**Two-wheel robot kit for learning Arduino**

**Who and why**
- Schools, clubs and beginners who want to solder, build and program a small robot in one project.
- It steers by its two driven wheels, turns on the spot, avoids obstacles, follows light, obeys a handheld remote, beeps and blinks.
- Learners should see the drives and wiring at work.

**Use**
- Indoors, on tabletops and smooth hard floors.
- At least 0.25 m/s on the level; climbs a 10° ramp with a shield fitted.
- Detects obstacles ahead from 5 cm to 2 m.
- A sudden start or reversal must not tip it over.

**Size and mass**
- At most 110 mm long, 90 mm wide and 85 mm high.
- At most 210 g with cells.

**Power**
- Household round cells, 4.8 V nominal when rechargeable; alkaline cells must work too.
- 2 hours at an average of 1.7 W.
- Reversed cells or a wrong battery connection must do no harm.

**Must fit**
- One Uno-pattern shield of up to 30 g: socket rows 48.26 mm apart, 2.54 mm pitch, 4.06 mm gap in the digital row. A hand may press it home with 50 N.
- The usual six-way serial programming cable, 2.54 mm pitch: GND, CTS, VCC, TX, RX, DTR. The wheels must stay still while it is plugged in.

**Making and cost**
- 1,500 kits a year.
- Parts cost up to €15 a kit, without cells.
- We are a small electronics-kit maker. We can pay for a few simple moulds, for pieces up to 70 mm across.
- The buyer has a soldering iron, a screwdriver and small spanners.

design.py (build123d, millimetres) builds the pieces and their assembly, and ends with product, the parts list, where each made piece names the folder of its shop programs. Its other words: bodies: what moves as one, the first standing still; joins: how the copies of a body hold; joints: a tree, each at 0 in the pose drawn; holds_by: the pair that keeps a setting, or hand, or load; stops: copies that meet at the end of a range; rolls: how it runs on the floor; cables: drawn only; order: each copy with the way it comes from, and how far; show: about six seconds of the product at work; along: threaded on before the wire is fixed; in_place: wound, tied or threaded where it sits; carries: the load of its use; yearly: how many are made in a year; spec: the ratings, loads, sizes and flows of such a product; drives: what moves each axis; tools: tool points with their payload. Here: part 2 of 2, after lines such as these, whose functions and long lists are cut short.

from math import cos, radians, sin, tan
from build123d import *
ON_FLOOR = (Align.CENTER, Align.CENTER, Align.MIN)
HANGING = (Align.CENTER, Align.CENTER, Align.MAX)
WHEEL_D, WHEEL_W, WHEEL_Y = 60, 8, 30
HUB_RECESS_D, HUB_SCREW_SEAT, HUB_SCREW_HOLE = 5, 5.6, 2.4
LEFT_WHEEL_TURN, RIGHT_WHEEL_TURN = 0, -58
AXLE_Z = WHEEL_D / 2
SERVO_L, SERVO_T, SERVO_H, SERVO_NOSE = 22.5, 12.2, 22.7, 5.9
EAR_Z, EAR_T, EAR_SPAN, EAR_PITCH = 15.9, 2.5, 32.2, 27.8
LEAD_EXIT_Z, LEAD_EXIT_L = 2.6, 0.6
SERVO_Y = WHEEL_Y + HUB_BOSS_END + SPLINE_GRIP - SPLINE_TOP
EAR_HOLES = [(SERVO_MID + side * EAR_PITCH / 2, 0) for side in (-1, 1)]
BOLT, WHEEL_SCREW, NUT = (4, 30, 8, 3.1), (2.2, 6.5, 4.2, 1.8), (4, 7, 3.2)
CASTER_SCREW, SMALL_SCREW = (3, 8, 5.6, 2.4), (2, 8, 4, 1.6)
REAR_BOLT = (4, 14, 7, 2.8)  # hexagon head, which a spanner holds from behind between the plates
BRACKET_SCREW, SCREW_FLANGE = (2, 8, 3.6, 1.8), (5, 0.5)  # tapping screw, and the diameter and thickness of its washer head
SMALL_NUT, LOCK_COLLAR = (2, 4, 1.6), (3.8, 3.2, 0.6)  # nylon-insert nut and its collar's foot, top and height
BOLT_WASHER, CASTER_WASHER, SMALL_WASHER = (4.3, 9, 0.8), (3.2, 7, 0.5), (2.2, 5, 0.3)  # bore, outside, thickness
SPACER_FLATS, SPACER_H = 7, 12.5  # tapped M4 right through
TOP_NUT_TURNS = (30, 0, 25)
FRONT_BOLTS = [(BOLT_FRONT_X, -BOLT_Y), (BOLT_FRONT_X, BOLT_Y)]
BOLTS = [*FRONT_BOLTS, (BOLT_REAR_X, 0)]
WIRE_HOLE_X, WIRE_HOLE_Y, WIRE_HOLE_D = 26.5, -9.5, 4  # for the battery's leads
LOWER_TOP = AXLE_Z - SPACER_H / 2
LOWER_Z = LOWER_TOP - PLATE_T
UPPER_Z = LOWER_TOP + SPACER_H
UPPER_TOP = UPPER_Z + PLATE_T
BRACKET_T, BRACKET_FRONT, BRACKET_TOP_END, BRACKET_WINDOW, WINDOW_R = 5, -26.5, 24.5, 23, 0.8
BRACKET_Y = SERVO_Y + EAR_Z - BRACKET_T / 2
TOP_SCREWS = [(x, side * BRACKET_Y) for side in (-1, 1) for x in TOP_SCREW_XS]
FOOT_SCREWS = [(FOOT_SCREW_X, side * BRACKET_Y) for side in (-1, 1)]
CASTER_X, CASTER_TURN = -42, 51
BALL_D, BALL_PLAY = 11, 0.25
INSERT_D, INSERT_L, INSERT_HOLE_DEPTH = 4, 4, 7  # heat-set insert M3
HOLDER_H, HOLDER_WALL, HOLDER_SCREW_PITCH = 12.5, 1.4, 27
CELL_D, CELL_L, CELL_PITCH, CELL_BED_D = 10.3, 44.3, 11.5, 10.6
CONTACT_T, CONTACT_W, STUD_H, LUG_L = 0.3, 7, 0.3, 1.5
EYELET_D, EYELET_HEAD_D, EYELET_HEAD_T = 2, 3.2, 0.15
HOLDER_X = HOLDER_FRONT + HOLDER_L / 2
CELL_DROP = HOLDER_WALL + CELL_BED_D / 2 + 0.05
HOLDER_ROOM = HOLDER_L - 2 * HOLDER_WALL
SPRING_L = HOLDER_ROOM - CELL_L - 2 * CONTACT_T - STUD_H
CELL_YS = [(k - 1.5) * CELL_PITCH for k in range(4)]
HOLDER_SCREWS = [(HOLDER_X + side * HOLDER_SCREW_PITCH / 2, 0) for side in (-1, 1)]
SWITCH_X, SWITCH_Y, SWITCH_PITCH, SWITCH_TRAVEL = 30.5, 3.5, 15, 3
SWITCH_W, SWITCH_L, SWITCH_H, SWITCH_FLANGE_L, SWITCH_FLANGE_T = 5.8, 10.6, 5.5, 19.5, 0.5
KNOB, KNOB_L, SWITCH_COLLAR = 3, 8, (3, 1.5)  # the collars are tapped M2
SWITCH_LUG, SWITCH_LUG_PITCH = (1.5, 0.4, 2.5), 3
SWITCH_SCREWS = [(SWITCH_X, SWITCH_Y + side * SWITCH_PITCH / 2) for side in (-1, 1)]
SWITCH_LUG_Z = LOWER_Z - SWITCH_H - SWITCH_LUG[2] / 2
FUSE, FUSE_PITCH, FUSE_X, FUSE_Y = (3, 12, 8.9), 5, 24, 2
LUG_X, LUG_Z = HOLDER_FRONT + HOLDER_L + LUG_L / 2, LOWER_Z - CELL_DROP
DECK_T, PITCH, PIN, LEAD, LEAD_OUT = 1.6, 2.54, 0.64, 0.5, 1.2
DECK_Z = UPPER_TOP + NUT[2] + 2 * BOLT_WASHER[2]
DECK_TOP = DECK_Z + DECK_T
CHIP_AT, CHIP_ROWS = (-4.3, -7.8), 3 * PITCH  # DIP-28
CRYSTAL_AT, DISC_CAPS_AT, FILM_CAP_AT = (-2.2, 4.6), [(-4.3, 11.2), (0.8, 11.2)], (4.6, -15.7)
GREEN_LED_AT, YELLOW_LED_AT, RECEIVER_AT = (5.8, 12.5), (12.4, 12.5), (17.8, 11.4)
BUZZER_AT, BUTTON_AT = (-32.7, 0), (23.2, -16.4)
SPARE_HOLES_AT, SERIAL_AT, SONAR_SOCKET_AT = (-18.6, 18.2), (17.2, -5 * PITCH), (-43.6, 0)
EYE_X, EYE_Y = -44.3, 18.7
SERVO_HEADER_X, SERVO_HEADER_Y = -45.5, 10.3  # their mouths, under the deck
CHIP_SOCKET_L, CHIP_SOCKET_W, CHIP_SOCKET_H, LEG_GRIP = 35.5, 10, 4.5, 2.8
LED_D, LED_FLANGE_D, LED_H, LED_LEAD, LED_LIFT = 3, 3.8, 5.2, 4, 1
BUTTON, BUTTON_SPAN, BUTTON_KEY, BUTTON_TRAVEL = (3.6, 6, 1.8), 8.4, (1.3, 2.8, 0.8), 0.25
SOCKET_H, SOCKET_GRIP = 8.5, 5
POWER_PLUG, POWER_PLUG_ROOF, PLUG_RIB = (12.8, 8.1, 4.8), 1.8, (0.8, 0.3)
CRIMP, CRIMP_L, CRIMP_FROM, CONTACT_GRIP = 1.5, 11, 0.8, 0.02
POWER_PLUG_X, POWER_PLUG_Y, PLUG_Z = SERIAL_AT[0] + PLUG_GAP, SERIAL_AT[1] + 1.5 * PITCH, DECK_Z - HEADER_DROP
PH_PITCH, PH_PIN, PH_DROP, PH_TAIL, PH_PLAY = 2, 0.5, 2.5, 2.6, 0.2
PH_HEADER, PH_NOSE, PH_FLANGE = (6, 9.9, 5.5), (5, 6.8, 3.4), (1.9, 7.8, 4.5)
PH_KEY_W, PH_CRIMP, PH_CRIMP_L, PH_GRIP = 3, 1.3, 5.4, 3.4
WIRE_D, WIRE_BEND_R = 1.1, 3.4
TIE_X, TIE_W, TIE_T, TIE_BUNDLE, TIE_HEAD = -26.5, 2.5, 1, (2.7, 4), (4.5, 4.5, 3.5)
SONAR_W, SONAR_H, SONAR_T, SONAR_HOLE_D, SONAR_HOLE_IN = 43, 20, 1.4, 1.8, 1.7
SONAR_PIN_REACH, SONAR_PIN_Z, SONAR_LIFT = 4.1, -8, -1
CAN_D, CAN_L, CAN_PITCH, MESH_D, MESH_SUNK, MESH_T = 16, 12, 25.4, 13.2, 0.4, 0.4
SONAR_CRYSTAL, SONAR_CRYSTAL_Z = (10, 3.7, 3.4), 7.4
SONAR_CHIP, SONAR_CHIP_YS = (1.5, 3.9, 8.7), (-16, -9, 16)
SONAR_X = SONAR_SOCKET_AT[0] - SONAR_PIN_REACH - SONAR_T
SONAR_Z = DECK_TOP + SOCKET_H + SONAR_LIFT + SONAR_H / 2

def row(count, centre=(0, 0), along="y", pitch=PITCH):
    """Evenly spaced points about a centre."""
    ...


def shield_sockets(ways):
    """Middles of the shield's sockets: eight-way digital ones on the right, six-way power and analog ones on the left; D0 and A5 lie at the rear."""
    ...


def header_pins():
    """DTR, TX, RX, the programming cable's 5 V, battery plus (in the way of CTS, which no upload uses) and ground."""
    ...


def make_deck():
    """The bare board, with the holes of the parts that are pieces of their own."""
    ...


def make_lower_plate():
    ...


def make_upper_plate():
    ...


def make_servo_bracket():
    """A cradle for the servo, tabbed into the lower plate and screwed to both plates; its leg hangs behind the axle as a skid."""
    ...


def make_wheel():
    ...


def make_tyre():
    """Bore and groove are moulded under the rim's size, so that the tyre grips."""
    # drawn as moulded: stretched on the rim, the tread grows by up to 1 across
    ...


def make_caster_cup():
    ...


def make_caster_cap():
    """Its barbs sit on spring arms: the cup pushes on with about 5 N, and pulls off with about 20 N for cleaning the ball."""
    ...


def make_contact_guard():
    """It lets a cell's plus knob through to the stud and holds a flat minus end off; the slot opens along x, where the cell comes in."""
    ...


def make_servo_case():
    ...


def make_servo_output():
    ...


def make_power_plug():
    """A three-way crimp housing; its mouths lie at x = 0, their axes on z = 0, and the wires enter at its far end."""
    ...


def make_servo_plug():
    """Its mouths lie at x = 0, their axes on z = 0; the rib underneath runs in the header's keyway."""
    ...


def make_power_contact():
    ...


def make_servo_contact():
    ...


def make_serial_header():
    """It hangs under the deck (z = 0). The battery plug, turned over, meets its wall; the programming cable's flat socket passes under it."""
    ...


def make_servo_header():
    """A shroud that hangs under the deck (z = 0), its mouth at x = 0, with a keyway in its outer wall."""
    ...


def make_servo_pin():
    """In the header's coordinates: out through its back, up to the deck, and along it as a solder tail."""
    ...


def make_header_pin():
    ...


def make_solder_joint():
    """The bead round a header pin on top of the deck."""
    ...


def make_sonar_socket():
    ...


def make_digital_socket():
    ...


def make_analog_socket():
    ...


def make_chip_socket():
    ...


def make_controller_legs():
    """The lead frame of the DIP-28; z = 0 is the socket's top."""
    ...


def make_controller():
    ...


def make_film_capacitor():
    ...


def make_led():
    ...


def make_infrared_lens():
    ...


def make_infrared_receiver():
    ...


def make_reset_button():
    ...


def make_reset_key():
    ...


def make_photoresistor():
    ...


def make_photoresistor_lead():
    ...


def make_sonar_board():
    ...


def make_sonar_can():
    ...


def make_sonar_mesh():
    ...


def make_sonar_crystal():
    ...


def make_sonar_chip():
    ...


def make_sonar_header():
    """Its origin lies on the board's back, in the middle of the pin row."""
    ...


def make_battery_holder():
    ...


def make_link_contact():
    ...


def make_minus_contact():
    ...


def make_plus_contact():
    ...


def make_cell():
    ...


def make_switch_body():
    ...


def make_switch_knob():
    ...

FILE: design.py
def make_fuse():
    """Its origin is the middle of its body; each lead is bent to lie along the side of its lug."""
    kink, half = FUSE[1] / 2 + 2, FUSE_PITCH / 2
    plus_lug = (LUG_X - FUSE_X, CELL_YS[-1] - (CONTACT_T + LEAD) / 2 - FUSE_Y)
    switch_lug = (SWITCH_X - FUSE_X, SWITCH_Y + SWITCH_LUG_PITCH + (SWITCH_LUG[1] + LEAD) / 2 - FUSE_Y)
    leads = [[(0, 0, half), (0, kink, half), (*plus_lug, half), (*plus_lug, -EYELET_D / 2)],
             [(0, 0, -half), (0, kink, -half), (*switch_lug, -half), (*switch_lug, LOWER_Z - SWITCH_H - LUG_Z)]]
    with BuildPart() as fuse:
        Box(*FUSE)
        fillet(fuse.edges(), 1)
        for corners in leads:
            with BuildLine() as path:
                FilletPolyline(*corners, radius=0.8)
            with BuildSketch(Plane(corners[0], z_dir=(0, 1, 0))):
                Circle(LEAD / 2)
            sweep(path=path.line)
    return fuse.part


# ---------------------------------------------------------------- standard parts

def make_screw(d, length, head_d, head_h, pointed=False):
    """Pan head with a cross recess."""
    tip = (0.1 * d, 0.8 * d) if pointed else (0.39 * d, 0.12 * d)
    with BuildPart() as screw:
        with BuildSketch(Plane.XZ):
            with BuildLine():
                Polyline((0.3 * head_d, head_h), (0, head_h), (0, -length), (tip[0], -length), (d / 2, tip[1] - length), (d / 2, 0), (head_d / 2, 0), (head_d / 2, 0.42 * head_h))
                RadiusArc((head_d / 2, 0.42 * head_h), (0.3 * head_d, head_h), -0.3 * head_d)
            make_face()
        revolve(axis=Axis.Z)
        with Locations((0, 0, head_h)):
            for turn in (0, 90):
                Box(0.52 * head_d, 0.12 * head_d, 0.55 * head_h, rotation=(0, 0, turn), align=HANGING, mode=Mode.SUBTRACT)
    return screw.part


def make_bracket_screw():
    body, (flange_d, flange_t) = make_screw(*BRACKET_SCREW, pointed=True), SCREW_FLANGE
    with BuildPart() as screw:
        add(body)
        Cylinder(flange_d / 2, flange_t, align=ON_FLOOR)
    return screw.part


def make_nut(d, flats, height):
    corner = flats / 2 / cos(radians(30))
    bevel = (corner - flats / 2) * tan(radians(35))
    with BuildPart() as nut:
        with BuildSketch():
            RegularPolygon(corner, 6)
        extrude(amount=height)
        with BuildSketch(Plane.XZ):
            Polygon((d / 2, 0), (flats / 2 - 0.05, 0), (corner + 0.05, bevel), (corner + 0.05, height - bevel), (flats / 2 - 0.05, height), (d / 2, height), align=None)
        revolve(axis=Axis.Z, mode=Mode.INTERSECT)
    return nut.part


def make_rear_bolt():
    d, length, flats, head_h = REAR_BOLT
    head = make_nut(d, flats, head_h)
    with BuildPart() as bolt:
        with Locations((0, 0, head_h)):
            Cylinder(d / 2, head_h + length, align=HANGING)
        chamfer(bolt.edges().group_by(Axis.Z)[0], 0.12 * d)
        add(head)
    return bolt.part


def make_lock_nut():
    body, (foot, top, height) = make_nut(*SMALL_NUT), LOCK_COLLAR
    with BuildPart() as nut:
        add(body)
        with Locations((0, 0, SMALL_NUT[2])):
            Cone(foot / 2, top / 2, height, align=ON_FLOOR)
            Cylinder(SMALL_NUT[0] / 2, height, align=ON_FLOOR, mode=Mode.SUBTRACT)
    return nut.part


def make_cable_tie():
    """Drawn shut round both servo leads, which run along x."""
    across, high = TIE_BUNDLE
    with BuildPart() as tie:
        with BuildSketch(Plane.YZ):
            RectangleRounded(across + 2 * TIE_T, high + 2 * TIE_T, TIE_T + WIRE_D / 2)
            RectangleRounded(across, high, WIRE_D / 2, mode=Mode.SUBTRACT)
        extrude(amount=TIE_W / 2, both=True)
        with Locations((0, 0, (high + TIE_T) / 2)):
            Box(*TIE_HEAD, align=ON_FLOOR)
    return tie.part


def make_ring(bore, outside, height):
    with BuildPart() as ring:
        with BuildSketch():
            Circle(outside / 2)
            Circle(bore / 2, mode=Mode.SUBTRACT)
        extrude(amount=height)
    return ring.part


def make_insert():
    with BuildPart() as insert:
        Cylinder(INSERT_D / 2, INSERT_L, align=HANGING)
        Cylinder(CASTER_SCREW[0] / 2, INSERT_L, align=HANGING, mode=Mode.SUBTRACT)
    return insert.part


def make_ball():
    with BuildPart() as ball:
        Sphere(BALL_D / 2)
    return ball.part


if __name__ == "__main__":
    flip = Rot(180, 0, 0)
    servos = [Pos(0, side * SERVO_Y, AXLE_Z) * Rot(-90 * side, 0, 0) for side in (-1, 1)]
    outputs = [servo * Rot(0, 0, turn) for servo, turn in zip(servos, (LEFT_WHEEL_TURN, RIGHT_WHEEL_TURN))]
    wheels = [output * Pos(0, 0, WHEEL_Y - SERVO_Y) for output in outputs]
    caster = Pos(CASTER_X, 0, 0) * Rot(0, 0, CASTER_TURN)
    sonar = Pos(SONAR_X, 0, SONAR_Z)
    cans = [sonar * Pos(0, y, 0) * Rot(0, -90, 0) for _, y in row(2, pitch=CAN_PITCH)]
    eyes = [Pos(EYE_X, side * EYE_Y, DECK_TOP) for side in (-1, 1)]
    holder = Pos(HOLDER_X, 0, LOWER_Z)
    front_wall = holder * Pos(-HOLDER_ROOM / 2, 0, -CELL_DROP) * Rot(0, 90, 0)
    rear_wall = holder * Pos(HOLDER_ROOM / 2, 0, -CELL_DROP) * Rot(0, -90, 0)
    cell_foot = Pos(0, 0, CONTACT_T + SPRING_L)
    switch = Pos(SWITCH_X, SWITCH_Y, LOWER_Z) * flip
    power_plug = Pos(POWER_PLUG_X, POWER_PLUG_Y, PLUG_Z)
    servo_headers = [Pos(SERVO_HEADER_X, side * SERVO_HEADER_Y, DECK_Z) for side in (-1, 1)]
    servo_plugs = [header * Pos(PH_NOSE[0], 0, -PH_DROP) * Rot(0, 0, 180) for header in servo_headers]
    bolt_seats = [Pos(x, y, z - BOLT_WASHER[2]) for (x, y), z in zip(BOLTS, (LOWER_Z, LOWER_Z, UPPER_Z))]

    wheel, tyre, bracket, cell, led = make_wheel(), make_tyre(), make_servo_bracket(), make_cell(), make_led()
    servo_case, servo_output, servo_header, servo_plug = make_servo_case(), make_servo_output(), make_servo_header(), make_servo_plug()
    servo_pin, servo_contact, power_contact = make_servo_pin(), make_servo_contact(), make_power_contact()
    can, mesh, sonar_chip, link = make_sonar_can(), make_sonar_mesh(), make_sonar_chip(), make_link_contact()
    eye, eye_lead, header_pin, bead = make_photoresistor(), make_photoresistor_lead(), make_header_pin(), make_solder_joint()
    bolt, nut, washer, spacer = make_screw(*BOLT), make_nut(*NUT), make_ring(*BOLT_WASHER), make_nut(BOLT[0], SPACER_FLATS, SPACER_H)
    small_screw, small_nut, small_washer = make_screw(*SMALL_SCREW), make_lock_nut(), make_ring(*SMALL_WASHER)
    bracket_screw, wheel_screw = make_bracket_screw(), make_screw(*WHEEL_SCREW, pointed=True)
    digital_socket, analog_socket, contact_guard = make_digital_socket(), make_analog_socket(), make_contact_guard()

    assembly = Compound(children=[
        Pos(0, 0, LOWER_Z) * make_lower_plate(),  # Lower plate-1
        Pos(0, 0, UPPER_Z) * make_upper_plate(),  # Upper plate-1
        Pos(0, 0, DECK_Z) * make_deck(),  # Deck-1
        *[seat * flip * bolt for seat in bolt_seats[:2]],  # Bolt
        bolt_seats[2] * flip * make_rear_bolt(),  # Rear bolt-1
        *[seat * washer for seat in bolt_seats],  # Bolt washer
        *[Pos(x, y, z) * washer for z in (UPPER_TOP, DECK_Z - BOLT_WASHER[2]) for x, y in BOLTS],  # Bolt washer
        *[Pos(x, y, LOWER_TOP) * spacer for x, y in FRONT_BOLTS],  # Spacer
        *[Pos(x, y, UPPER_TOP + BOLT_WASHER[2]) * nut for x, y in BOLTS],  # Nut
        *[Pos(x, y, DECK_TOP) * Rot(0, 0, turn) * nut for (x, y), turn in zip(BOLTS, TOP_NUT_TURNS)],  # Nut
        *[Pos(0, side * BRACKET_Y + BRACKET_T / 2, AXLE_Z) * Rot(90, 0, 0) * bracket for side in (-1, 1)],  # Servo bracket
        *[servo * servo_case for servo in servos],  # Servo case
        *[output * servo_output for output in outputs],  # Servo output
        *[servo * Pos(x, y, EAR_Z + EAR_T) * bracket_screw for servo in servos for x, y in EAR_HOLES],  # Bracket screw
        *[Pos(x, y, LOWER_Z) * flip * bracket_screw for x, y in FOOT_SCREWS],  # Bracket screw
        *[Pos(x, y, UPPER_TOP) * bracket_screw for x, y in TOP_SCREWS],  # Bracket screw
        *[place * wheel for place in wheels],  # Wheel
        *[place * tyre for place in wheels],  # Tyre
        *[place * Pos(0, 0, HUB_SCREW_SEAT) * wheel_screw for place in wheels],  # Wheel screw
        caster * make_caster_cup(),  # Caster cup-1
        caster * make_caster_cap(),  # Caster cap-1
        Pos(CASTER_X, 0, BALL_D / 2) * make_ball(),  # Ball-1
        Pos(CASTER_X, 0, LOWER_Z) * make_insert(),  # Insert-1
        Pos(CASTER_X, 0, LOWER_TOP) * make_ring(*CASTER_WASHER),  # Caster washer-1
        Pos(CASTER_X, 0, LOWER_TOP + CASTER_WASHER[2]) * make_ring(*CASTER_WASHER),  # Spring washer-1
        Pos(CASTER_X, 0, LOWER_TOP + 2 * CASTER_WASHER[2]) * make_screw(*CASTER_SCREW),  # Caster screw-1
        Pos(TIE_X, 0, AXLE_Z) * make_cable_tie(),  # Cable tie-1
        holder * make_battery_holder(),  # Battery holder-1
        front_wall * Pos(0, -CELL_PITCH, 0) * link,  # Link contact-1
        rear_wall * link,  # Link contact-2
        front_wall * Pos(0, CELL_PITCH, 0) * link,  # Link contact-3
        rear_wall * Pos(0, CELL_YS[0], 0) * make_minus_contact(),  # Minus contact-1
        rear_wall * Pos(0, CELL_YS[-1], 0) * make_plus_contact(),  # Plus contact-1
        *[wall * Pos(0, y, CONTACT_T) * Rot(0, 0, turn) * contact_guard for (wall, turn), y in zip([(front_wall, 0), (rear_wall, 180)] * 2, CELL_YS)],  # Contact guard
        *[wall * Pos(0, y, 0) * cell_foot * cell for wall, y in zip([rear_wall, front_wall] * 2, CELL_YS)],  # Cell
        *[Pos(x, y, LOWER_Z - HOLDER_WALL) * flip * small_screw for x, y in HOLDER_SCREWS],  # Small screw
        *[Pos(x, y, LOWER_TOP) * small_washer for x, y in HOLDER_SCREWS + SWITCH_SCREWS],  # Small washer
        *[Pos(x, y, LOWER_TOP + SMALL_WASHER[2]) * small_nut for x, y in HOLDER_SCREWS],  # Small nut
        switch * make_switch_body(),  # Switch body-1
        switch * Pos(0, -SWITCH_TRAVEL / 2, 0) * make_switch_knob(),  # Switch knob-1
        *[Pos(x, y, LOWER_TOP + SMALL_WASHER[2]) * small_screw for x, y in SWITCH_SCREWS],  # Small screw
        Pos(FUSE_X, FUSE_Y, LUG_Z) * make_fuse(),  # Fuse-1
        Pos(*CHIP_AT, DECK_TOP) * make_chip_socket(),  # Chip socket-1
        Pos(*CHIP_AT, DECK_TOP + CHIP_SOCKET_H) * make_controller(),  # Controller-1
        Pos(*CHIP_AT, DECK_TOP + CHIP_SOCKET_H) * make_controller_legs(),  # Controller legs-1
        Pos(*FILM_CAP_AT, DECK_TOP) * make_film_capacitor(),  # Film capacitor-1
        Pos(*GREEN_LED_AT, DECK_TOP + LED_LIFT) * Rot(0, 0, 90) * led,  # Green LED-1
        Pos(*YELLOW_LED_AT, DECK_TOP + LED_LIFT) * Rot(0, 0, 90) * led,  # Yellow LED-1
        Pos(*RECEIVER_AT, DECK_TOP) * make_infrared_receiver(),  # Infrared receiver-1
        Pos(*RECEIVER_AT, DECK_TOP) * make_infrared_lens(),  # Infrared lens-1
        Pos(*BUTTON_AT, DECK_TOP) * make_reset_button(),  # Reset button-1
        Pos(*BUTTON_AT, DECK_TOP) * make_reset_key(),  # Reset key-1
        *[place * eye for place in eyes],  # Photoresistor
        *[place * Pos(x, y, 0) * eye_lead for place in eyes for x, y in row(2)],  # Photoresistor lead
        Pos(*SONAR_SOCKET_AT, DECK_TOP) * make_sonar_socket(),  # Sonar socket-1
        *[Pos(x, y, DECK_TOP) * Rot(0, 0, 90) * digital_socket for x, y in shield_sockets(8)],  # Digital socket
        *[Pos(x, y, DECK_TOP) * Rot(0, 0, 90) * analog_socket for x, y in shield_sockets(6)],  # Analog socket
        Pos(*SERIAL_AT, DECK_Z) * make_serial_header(),  # Serial header-1
        *[Pos(x, y, DECK_Z) * header_pin for x, y in header_pins()],  # Header pin
        *[Pos(x, y, DECK_TOP) * bead for x, y in header_pins()],  # Solder joint
        power_plug * make_power_plug(),  # Power plug-1
        *[power_plug * Pos(CRIMP_FROM, y, 0) * power_contact for y in (0, PITCH)],  # Power contact
        *[place * servo_header for place in servo_headers],  # Servo header
        *[place * Pos(x, y, 0) * servo_pin for place in servo_headers for x, y in row(3, pitch=PH_PITCH)],  # Servo pin
        *[place * servo_plug for place in servo_plugs],  # Servo plug
        *[place * Pos(CRIMP_FROM, -y, 0) * servo_contact for place in servo_plugs for _, y in row(3, pitch=PH_PITCH)],  # Servo contact
        sonar * make_sonar_board(),  # Sonar board-1
        *[place * can for place in cans],  # Sonar can
        *[place * mesh for place in cans],  # Sonar mesh
        sonar * Pos(0, 0, SONAR_CRYSTAL_Z) * Rot(0, -90, 0) * make_sonar_crystal(),  # Sonar crystal-1
        *[sonar * Pos(SONAR_T, y, 1) * sonar_chip for y in SONAR_CHIP_YS],  # Sonar chip
        sonar * Pos(SONAR_T, 0, SONAR_PIN_Z) * make_sonar_header(),  # Sonar header-1
    ])


# ---------------------------------------------------------------- product

def copies(name, *numbers):
    return [f"{name}-{n}" for n in numbers]


def wire(colour, *corners):
    """A wire on the chassis that runs straight from corner to corner and turns at WIRE_BEND_R."""
    path = Wire(FilletPolyline(*corners, radius=WIRE_BEND_R).edges())
    steps = round(path.length / WIRE_STEP)
    through = [["chassis", [round(v, 2) for v in path @ (k / steps)]] for k in range(steps + 1)]
    for end in (0, 1):
        through[-end].append([round(v, 2) for v in path % end])
    return {"d": WIRE_D, "finish": f"{colour} plastic", "through": through}


def servo_wire(side, core, colour):
    """Core -1, 0 or 1 of a servo's lead: out at the rear, forward between the servos, through the front bay, and up and back into its plug."""
    z, pin_y = AXLE_Z + side * core * (WIRE_D + 0.15), SERVO_HEADER_Y + side * core * PH_PITCH
    exit_y, lane, bay_y, nose = SERVO_Y + LEAD_EXIT_Z, 0.65, pin_y - 5, SERVO_HEADER_X - PH_FLANGE[0] - WIRE_BEND_R
    plan = [(SERVO_NOSE - LEAD_EXIT_L, exit_y), (9, exit_y), (13, 7.8), (17.3, 7.8), (17.3, lane), (TIE_X - 3, lane), (-38, bay_y), (nose, bay_y)]
    crimp_end = SERVO_HEADER_X + PH_NOSE[0] - CRIMP_FROM - PH_CRIMP_L
    return wire(colour, *((x, side * y, z) for x, y in plan), *((x, side * pin_y, DECK_Z - PH_DROP) for x in (nose, crimp_end)))


def up_to_power_plug(x, y, way_y):
    """The corners of a lead that rises through the lower plate at x, y, lies in a slack loop, and turns up behind the power plug into its way."""
    turn = POWER_PLUG_X + POWER_PLUG[0] + WIRE_BEND_R
    return [(x, y, LOOP_ZS[0]), *((LOOP_X, y, z) for z in LOOP_ZS), (turn, y, LOOP_ZS[1]), (turn, way_y, PLUG_Z), (POWER_PLUG_X + CRIMP_FROM + CRIMP_L, way_y, PLUG_Z)]


WIRE_STEP, LOOP_X, LOOP_ZS = 2.5, 18.7, (27, 34)
BLACK_RISER, RED_RISER = (WIRE_HOLE_X - 0.7, WIRE_HOLE_Y + 0.7), (WIRE_HOLE_X + 0.4, WIRE_HOLE_Y - 0.9)

SERVO = "continuous-rotation micro servo SG90-360 4.8 to 6 V 0.65 A"  # ordered with a lead of 110 and a JST PH plug
SONAR = "ultrasonic rangefinder HC-SR04 5 V 15 mA"
HOLDER = "battery holder 4 x AAA, flat, 53 x 48 x 12.5, with solder lugs"
SWITCH = "panel slide switch SPDT 2 A, ears tapped M2, 15 apart"
CONTROLLER = "microcontroller ATmega328P-PU DIP-28"
INFRARED = "infrared receiver VS1838B 38 kHz"
TACTILE = "tactile button 3.6 x 6 SMD"
EYE = "photoresistor GL5528"
PH_PLUG = "JST PHR-3 plug, 3 ways, 2 A"
PH_SOCKET = "JST S3B-PH-SM4-TB shrouded header, 3 ways, 2 A"
KK_PLUG = "KK 2510 plug, 3 ways, 3 A"
HEADER = "angled pin header with polarising wall for KK 2510 plugs, 6 ways, 3 A"

UP, DOWN = [0, 0, 1], [0, 0, -1]
PINS, SERVO_PINS = copies("Header pin", *range(1, 7)), copies("Servo pin", *range(1, 7))
SHIELD_SOCKETS = [*copies("Digital socket", 1, 2), *copies("Analog socket", 1, 2)]
SONAR_PARTS = ["Sonar board-1", "Sonar crystal-1", "Sonar header-1", *copies("Sonar can", 1, 2), *copies("Sonar mesh", 1, 2), *copies("Sonar chip", 1, 2, 3)]


def stud_steps(n):
    """The tapped spacer clamps its bolt to the lower plate, where it then stands by itself."""
    return [{"put": [f"Bolt washer-{n}"], "from": DOWN, "travel": 20},
            {"put": [f"Bolt-{n}"], "from": DOWN, "travel": 45},
            {"put": [f"Spacer-{n}"], "from": UP, "travel": 28}]


def drive_steps(n, side):
    return [{"group": f"drive {n}", "steps": [
        {"put": [f"Servo bracket-{n}"]},
        {"put": [f"Servo case-{n}", f"Servo output-{n}"], "from": UP, "travel": 15},
        {"put": copies("Bracket screw", 2 * n - 1, 2 * n), "from": [0, side, 0], "travel": 20}]},
        {"put": [f"@drive {n}"], "from": UP, "travel": 20},
        {"put": [f"Bracket screw-{n + 4}"], "from": DOWN, "travel": 20}]


def wheel_steps(n, side):
    return [{"group": f"wheel {n}", "steps": [{"put": [f"Wheel-{n}"]}, {"put": [f"Tyre-{n}"], "from": [0, side, 0], "travel": 10}]},
            {"put": [f"@wheel {n}"], "from": [0, side, 0], "travel": 12},
            {"put": [f"Wheel screw-{n}"], "from": [0, side, 0], "travel": 12}]  # the spline takes the torque; the screw forms its own thread, which locks it


product = {
    "name": "Arduino two-wheel robot kit",
    "yearly": 1500,
    "pieces": {
        "Deck": {"folder": "deck", "material": "FR4", "finish": "#0b6a94 plastic"},
        "Lower plate": {"folder": "lower_plate", "material": "acrylic", "finish": "clear"},
        "Upper plate": {"folder": "upper_plate", "material": "acrylic", "finish": "clear"},
        "Servo bracket": {"folder": "servo_bracket", "material": "acetal (POM)", "finish": "black plastic"},
        "Wheel": {"folder": "wheel", "material": "ABS", "finish": "black plastic"},
        "Tyre": {"folder": "tyre", "material": "silicone", "finish": "black rubber"},
        "Caster cup": {"folder": "caster_cup", "material": "acetal (POM)", "finish": "white plastic"},
        "Caster cap": {"folder": "caster_cap", "material": "PA6", "finish": "#e0d2b8 plastic"},
        "Contact guard": {"folder": "contact_guard", "material": "FR4", "finish": "white plastic"},
        "Ball": {"bought": "BALL 11"},
        "Insert": {"bought": "INSERT M3x4"},
        "Caster screw": {"bought": "ISO7045 M3x8"},
        "Caster washer": {"bought": "NYLON M3"},
        "Spring washer": {"bought": "DIN137 M3"},
        "Cable tie": {"bought": "cable tie 2.5 x 100", "material": "PA6", "finish": "white plastic", "grams": 0.1},
        "Bolt": {"bought": "ISO7045 M4x30", "finish": "zinc steel"},
        "Rear bolt": {"bought": "ISO4017 M4x14", "finish": "zinc steel"},
        "Bolt washer": {"bought": "NYLON M4"},
        "Nut": {"bought": "ISO4032 M4", "finish": "zinc steel"},
        "Spacer": {"bought": "nylon hexagon spacer, tapped M4, 12.5 long", "material": "PA6", "finish": "white plastic", "grams": 0.45,
                   "threads": [{"male": False, "d": BOLT[0], "pitch": 0.7, "from": [0, 0, 0], "to": [0, 0, SPACER_H]}]},
        "Bracket screw": {"bought": "washer-head tapping screw 2 x 8", "finish": "zinc steel", "grams": 0.3,
                          "threads": [{"male": True, "d": BRACKET_SCREW[0], "pitch": -0.8, "from": [0, 0, 0], "to": [0, 0, -BRACKET_SCREW[1]]}]},
        "Small screw": {"bought": "ISO7045 M2x8"},
        "Small washer": {"bought": "NYLON M2"},
        "Small nut": {"bought": "ISO10511 M2"},
        "Wheel screw": {"bought": "TAPPING 2.2x6.5", "finish": "nickel"},
        "Servo case": {"bought": SERVO, "material": "ABS", "finish": "#1d3a8a plastic", "grams": 8.4},
        "Servo output": {"bought": SERVO, "material": "acetal (POM)", "finish": "white plastic", "grams": 0.3},
        "Servo plug": {"bought": PH_PLUG, "finish": "white plastic", "grams": 0.1},
        "Servo contact": {"bought": PH_PLUG, "material": "phosphor bronze", "finish": "tin", "grams": 0.03},
        "Power plug": {"bought": KK_PLUG, "finish": "#ece0cc plastic", "grams": 0.35},
        "Power contact": {"bought": KK_PLUG, "material": "phosphor bronze", "finish": "tin", "grams": 0.06},
        "Fuse": {"bought": "resettable fuse PTC 1.6 A 30 V, radial", "finish": "#d8a62b plastic", "grams": 0.4},
        "Battery holder": {"bought": HOLDER, "material": "PP", "finish": "black plastic", "grams": 6},
        "Link contact": {"bought": HOLDER, "material": "spring steel", "finish": "nickel", "grams": 0.3},
        "Minus contact": {"bought": HOLDER, "material": "spring steel", "finish": "nickel", "grams": 0.2},
        "Plus contact": {"bought": HOLDER, "material": "spring steel", "finish": "nickel", "grams": 0.1},
        "Cell": {"bought": "CELL AAA", "finish": "#2b2b2e paint", "grams": 11.5},  # NiMH, 1.2 V, 750 mAh
        "Switch body": {"bought": SWITCH, "finish": "nickel", "grams": 1,
                        "threads": [{"male": False, "d": SMALL_SCREW[0], "pitch": 0.4, "from": [x, y, 0], "to": [x, y, SWITCH_COLLAR[1]]} for x, y in row(2, pitch=SWITCH_PITCH)]},
        "Switch knob": {"bought": SWITCH, "finish": "black plastic", "grams": 0.2},
        "Chip socket": {"bought": "IC socket DIP-28", "finish": "black plastic", "grams": 1.2},
        "Controller": {"bought": CONTROLLER, "finish": "#38383b plastic", "grams": 1.6},
        "Controller legs": {"bought": CONTROLLER, "finish": "tin", "grams": 0.5},
        "Film capacitor": {"bought": "film capacitor 100 nF 63 V", "finish": "#8b9092 plastic", "grams": 0.2},
        "Green LED": {"bought": "LED 3", "finish": "#14b85a plastic"},
        "Yellow LED": {"bought": "LED 3", "finish": "#d9d92b plastic"},
        "Infrared receiver": {"bought": INFRARED, "finish": "nickel", "grams": 0.4},
        "Infrared lens": {"bought": INFRARED, "finish": "black plastic", "grams": 0.05},
        "Reset button": {"bought": TACTILE, "finish": "nickel", "grams": 0.1},
        "Reset key": {"bought": TACTILE, "finish": "#ecdcb8 plastic", "grams": 0.02},
        "Photoresistor": {"bought": EYE, "finish": "#c9824f plastic", "grams": 0.1},
        "Photoresistor lead": {"bought": EYE, "finish": "tin", "grams": 0.01},
        "Sonar socket": {"bought": "pin socket 1 x 4, 2.54", "finish": "black plastic", "grams": 0.3},
        "Digital socket": {"bought": "pin socket 1 x 8, 2.54", "finish": "black plastic", "grams": 0.6},
        "Analog socket": {"bought": "pin socket 1 x 6, 2.54", "finish": "black plastic", "grams": 0.45},  # the front one carries the shield's power
        "Serial header": {"bought": HEADER, "finish": "white plastic", "grams": 0.3},
        "Header pin": {"bought": HEADER, "material": "brass C260", "finish": "tin", "grams": 0.05},
        "Servo header": {"bought": PH_SOCKET, "finish": "#ece0cc plastic", "grams": 0.3},
        "Servo pin": {"bought": PH_SOCKET, "material": "brass C260", "finish": "tin", "grams": 0.02},
        "Solder joint": {"bought": "solder Sn99.3Cu0.7", "finish": "tin", "grams": 0.02},
        "Sonar board": {"bought": SONAR, "finish": "#6f9aa8 plastic", "grams": 2.6},
        "Sonar can": {"bought": SONAR, "finish": "aluminium", "grams": 2.2},
        "Sonar mesh": {"bought": SONAR, "finish": "#3c3c42 plastic", "grams": 0.1},
        "Sonar crystal": {"bought": SONAR, "finish": "nickel", "grams": 0.5},
        "Sonar chip": {"bought": SONAR, "finish": "black plastic", "grams": 0.15},
        "Sonar header": {"bought": SONAR, "finish": "black plastic", "grams": 0.3},
    },
    "bodies": {
        "chassis": ["Lower plate-1"],
        "left wheel": ["Servo output-1", "Wheel-1", "Tyre-1", "Wheel screw-1"],
        "right wheel": ["Servo output-2", "Wheel-2", "Tyre-2", "Wheel screw-2"],
        "ball": ["Ball-1"],
        "switch knob": ["Switch knob-1"],
        "reset key": ["Reset key-1"],
    },
    "joins": [
        *([f"Tyre-{n}", f"Wheel-{n}", "press"] for n in (1, 2)),  # stretched over the rim's rib by hand
        ["Caster cap-1", "Caster cup-1", "snap"],
        ["Insert-1", "Caster cap-1", "press"],  # knurled, and melted in with a hot tip
        *([cell, "Battery holder-1", "snap"] for cell in copies("Cell", 1, 2, 3, 4)),
        *([part, "Deck-1", "solder"] for part in ["Chip socket-1", "Film capacitor-1", "Green LED-1", "Yellow LED-1", "Infrared receiver-1", "Reset button-1", "Sonar socket-1",
                                                  *SHIELD_SOCKETS, *PINS, *SERVO_PINS, *copies("Servo header", 1, 2), *copies("Photoresistor lead", 1, 2, 3, 4)]),
        *([f"Contact guard-{n}", contact, "glue"] for n, contact in enumerate([*copies("Link contact", 1, 2, 3), "Plus contact-1"], 1)),
        *(["Fuse-1", lug, "solder"] for lug in ("Plus contact-1", "Switch body-1")),
        *([f"Solder joint-{n}", pin, "solder"] for n, pin in enumerate(PINS, 1)),
        # pins in spring contacts, which plug and unplug by hand
        ["Controller legs-1", "Chip socket-1", "press"],
        ["Sonar header-1", "Sonar socket-1", "press"],  # its only hold: a knock at full speed bends the four pins
        *([f"Power contact-{n}", f"Header pin-{n + 4}", "press"] for n in (1, 2)),
        *([f"Servo contact-{n}", f"Servo pin-{n}", "press"] for n in range(1, 7)),
    ],
    "joints": [
        {"name": "left wheel", "type": "hinge", "on": "chassis", "moves": "left wheel", "at": [0, -WHEEL_Y, AXLE_Z], "axis": [0, -1, 0]},
        {"name": "right wheel", "type": "hinge", "on": "chassis", "moves": "right wheel", "at": [0, WHEEL_Y, AXLE_Z], "axis": [0, -1, 0]},
        {"name": "caster", "type": "ball", "on": "chassis", "moves": "ball", "at": [CASTER_X, 0, BALL_D / 2], "axis": [0, -1, 0], "range": [-180, 180]},
        {"name": "power", "type": "slide", "on": "chassis", "moves": "switch knob", "at": [SWITCH_X, SWITCH_Y, LOWER_Z], "axis": [0, -1, 0],
         "range": [0, SWITCH_TRAVEL], "holds_by": ["Switch knob-1", "Switch body-1"]},
        {"name": "reset", "type": "slide", "on": "chassis", "moves": "reset key", "at": [*BUTTON_AT, DECK_TOP + BUTTON[2]], "axis": DOWN,
         "range": [0, BUTTON_TRAVEL], "holds_by": ["Reset key-1", "Reset button-1"]},  # not held: its own dome springs it back
    ],
    "stops": [
        *({"joint": "power", "at": at, "between": ["Switch knob-1", "Switch body-1"]} for at in (0, SWITCH_TRAVEL)),
        *({"joint": "reset", "at": at, "between": ["Reset key-1", "Reset button-1"]} for at in (0, BUTTON_TRAVEL)),
    ],
    # 100 rpm unloaded at 4.8 V, 0.15 N m at stall. A 10 degree slope with the payload, while speeding up, asks 0.011 N m of each wheel.
    "drives": [{"joint": joint, "by": [f"Servo case-{n}", f"Servo output-{n}"], "rated": 0.05, "peak": 0.15, "speed": 600, "brake": False}
               for n, joint in ((1, "left wheel"), (2, "right wheel"))],
    "rolls": {"along": [-1, 0, 0], "wheels": [["left wheel", "Tyre-1"], ["right wheel", "Tyre-2"], ["caster.turn", "Ball-1"]]},

    # Battery rail: four AAA cells, NiMH (4.8 V) or alkaline (6 V), 1.4 A with both servos stalled. Holder plus -> resettable fuse, 1.6 A, on the lug itself -> slide switch
    #   -> red wire -> power plug -> J5.2 -> Q1, which blocks reversed cells; holder minus -> black wire -> power plug -> J5.1.
    #   The switch cuts drives and controller together.
    # Logic rail: 5 V, 0.06 A and up to 0.15 A more for a shield, from the step-up and step-down converter U3, a TPS63061, behind Schottky diode D3; it holds while the battery rail is anywhere from 3 to 6.4 V.
    #   Resettable fuse F1, 0.35 A, at the converter's output guards its diodes and tracks against a short at the sockets.
    # Programming: the cable takes the power plug's place on J5. Its 5 V (J5.3) reaches U3 alone, through D4, so the wheels stay dead and no cell is charged.
    # Left servo, 0.65 A stalled, battery rail: its own driver, pulses from D9, brown, red and orange lead to J7.
    # Right servo, 0.65 A stalled, battery rail: its own driver, pulses from D10, brown, red and orange lead to J8.
    # Logic rail's loads: rangefinder, 15 mA, in J6, trigger D4, echo D7; on the deck, infrared receiver D2, buzzer D8, yellow LED D13.
    "cables": [
        *(servo_wire(side, core, colour) for side in (-1, 1) for core, colour in ((1, "#3a2018"), (0, "#8e161c"), (-1, "#e07a1a"))),
        wire("black", (LUG_X, CELL_YS[0], LUG_Z), (*BLACK_RISER, LUG_Z), *up_to_power_plug(*BLACK_RISER, POWER_PLUG_Y + PITCH)),
        wire("#d0202c", *((x, SWITCH_Y, SWITCH_LUG_Z) for x in (SWITCH_X, RED_RISER[0])), (*RED_RISER, SWITCH_LUG_Z), *up_to_power_plug(*RED_RISER, POWER_PLUG_Y)),
    ],
    "order": [
        {"put": ["Lower plate-1"]},
        {"group": "caster", "steps": [
            {"put": ["Caster cup-1"]},
            {"put": ["Ball-1"], "from": UP, "travel": 15},
            {"put": ["Caster cap-1"], "from": UP, "travel": 8},
            {"put": ["Insert-1"], "from": UP, "travel": 8}]},
        {"put": ["@caster"], "from": DOWN, "travel": 10},
        {"put": ["Caster washer-1"], "from": UP, "travel": 10},
        {"put": ["Spring washer-1"], "from": UP, "travel": 10},
        {"put": ["Caster screw-1"], "from": UP, "travel": 12},
        {"put": ["Switch body-1", "Switch knob-1"], "from": DOWN, "travel": 12},
        {"put": copies("Small washer", 3, 4), "from": UP, "travel": 10},
        {"put": copies("Small screw", 3, 4), "from": UP, "travel": 12},
        *stud_steps(1),
        *stud_steps(2),
        *drive_steps(1, -1),  # each servo is trimmed to a standstill at 1.5 ms first; later drift is set in the program
        *drive_steps(2, 1),
        {"group": "holder", "steps": [
            {"put": ["Battery holder-1", *copies("Link contact", 1, 2, 3), "Minus contact-1", "Plus contact-1"]},
            {"put": copies("Contact guard", 1, 3), "from": [1, 0, 0], "travel": 10},  # glued before the kit is packed
            {"put": copies("Contact guard", 2, 4), "from": [-1, 0, 0], "travel": 10}]},
        {"put": ["@holder"], "from": DOWN, "travel": 25},
        {"put": copies("Small screw", 1, 2), "from": DOWN, "travel": 20},
        {"put": copies("Small washer", 1, 2), "from": UP, "travel": 10},
        {"put": copies("Small nut", 1, 2), "from": UP, "travel": 10},
        {"put": ["Fuse-1"], "from": DOWN, "travel": 15},  # then the leads are threaded through the plate and soldered to the lugs
        {"put": ["Cable tie-1"], "in_place": "tied"},
        {"group": "upper plate", "steps": [
            {"put": ["Upper plate-1"]},
            {"put": ["Bolt washer-3"], "from": DOWN, "travel": 10},
            {"put": ["Rear bolt-1"], "from": DOWN, "travel": 20},
            {"put": ["Bolt washer-6"], "from": UP, "travel": 14},
            {"put": ["Nut-3"], "from": UP, "travel": 14}]},
        {"put": ["@upper plate"], "from": UP, "travel": 20},
        {"put": copies("Bracket screw", 7, 8, 9, 10), "from": UP, "travel": 15},  # these and the other bracket screws: 0.08 N m
        {"put": copies("Bolt washer", 4, 5), "from": UP, "travel": 14},
        {"put": copies("Nut", 1, 2), "from": UP, "travel": 14},  # 0.3 N m; the top nuts lock these
        {"put": copies("Bolt washer", 7, 8, 9), "from": UP, "travel": 14},
        {"group": "deck", "steps": [
            {"put": ["Deck-1"]},
            {"put": [*copies("Servo header", 1, 2), *SERVO_PINS], "from": DOWN, "travel": 10},  # reflowed with the other parts underneath
            {"put": ["Reset button-1", "Reset key-1"], "from": UP, "travel": 15},
            {"put": ["Chip socket-1", "Film capacitor-1", "Green LED-1", "Yellow LED-1", "Sonar socket-1", *SHIELD_SOCKETS], "from": UP, "travel": 15},
            {"put": ["Infrared receiver-1", "Infrared lens-1"], "from": UP, "travel": 15},
            {"put": ["Photoresistor-1", *copies("Photoresistor lead", 1, 2)], "from": UP, "travel": 15},
            {"put": ["Photoresistor-2", *copies("Photoresistor lead", 3, 4)], "from": UP, "travel": 15},
            {"put": ["Serial header-1", *PINS], "from": DOWN, "travel": 10},
            {"put": copies("Solder joint", *range(1, 7)), "from": UP, "travel": 5},
            {"put": ["Controller-1", "Controller legs-1"], "from": UP, "travel": 15}]},
        {"put": ["@deck"], "from": UP, "travel": 20},
        {"put": copies("Nut", 4, 5, 6), "from": UP, "travel": 15},
        {"put": [*copies("Servo plug", 1, 2), *copies("Servo contact", *range(1, 7))], "from": [-1, 0, 0], "travel": 12},
        *wheel_steps(1, -1),
        *wheel_steps(2, 1),
        {"put": SONAR_PARTS, "from": UP, "travel": 12},
        {"put": ["Power plug-1", *copies("Power contact", 1, 2)], "from": [1, 0, 0], "travel": 15},
        {"put": copies("Cell", 1, 2, 3, 4), "from": DOWN, "travel": 20},
    ],
    "show": [
        {"move": {"power": SWITCH_TRAVEL}, "seconds": 0.2},
        {"move": {"power": 0}, "seconds": 0.3},
        {"move": {"reset": BUTTON_TRAVEL}, "seconds": 0.3},
        {"move": {"reset": 0}, "seconds": 0.3},
        {"move": {"roll": 200}, "seconds": 2},
        {"light": True, "seconds": 0.6},
        {"move": {"roll": 60}, "seconds": 1.4},
        {"move": {"roll": 220}, "seconds": 1.6},
    ],
    "tools": [{"on": "Deck-1", "at": [0, 0, DECK_TOP + SOCKET_H + PITCH], "payload_kg": 0.03}],  # one shield; its pin strips hold it 11 above the deck, over buzzer and receiver
    "carries": [{"on": ["Deck-1"], "newtons": 0.3}],
    "spec": {"size": [None, 2 * (WHEEL_Y + WHEEL_W), 73], "volts": 4.8, "watts": 1.7, "run_hours": 2,
             "loads": [{"on": "Deck-1", "newtons": 50},  # a hand that presses a shield home
                       *({"joint": joint, "newton_metres": 0.15} for joint in ("left wheel", "right wheel"))],
             "grams": 165},
}
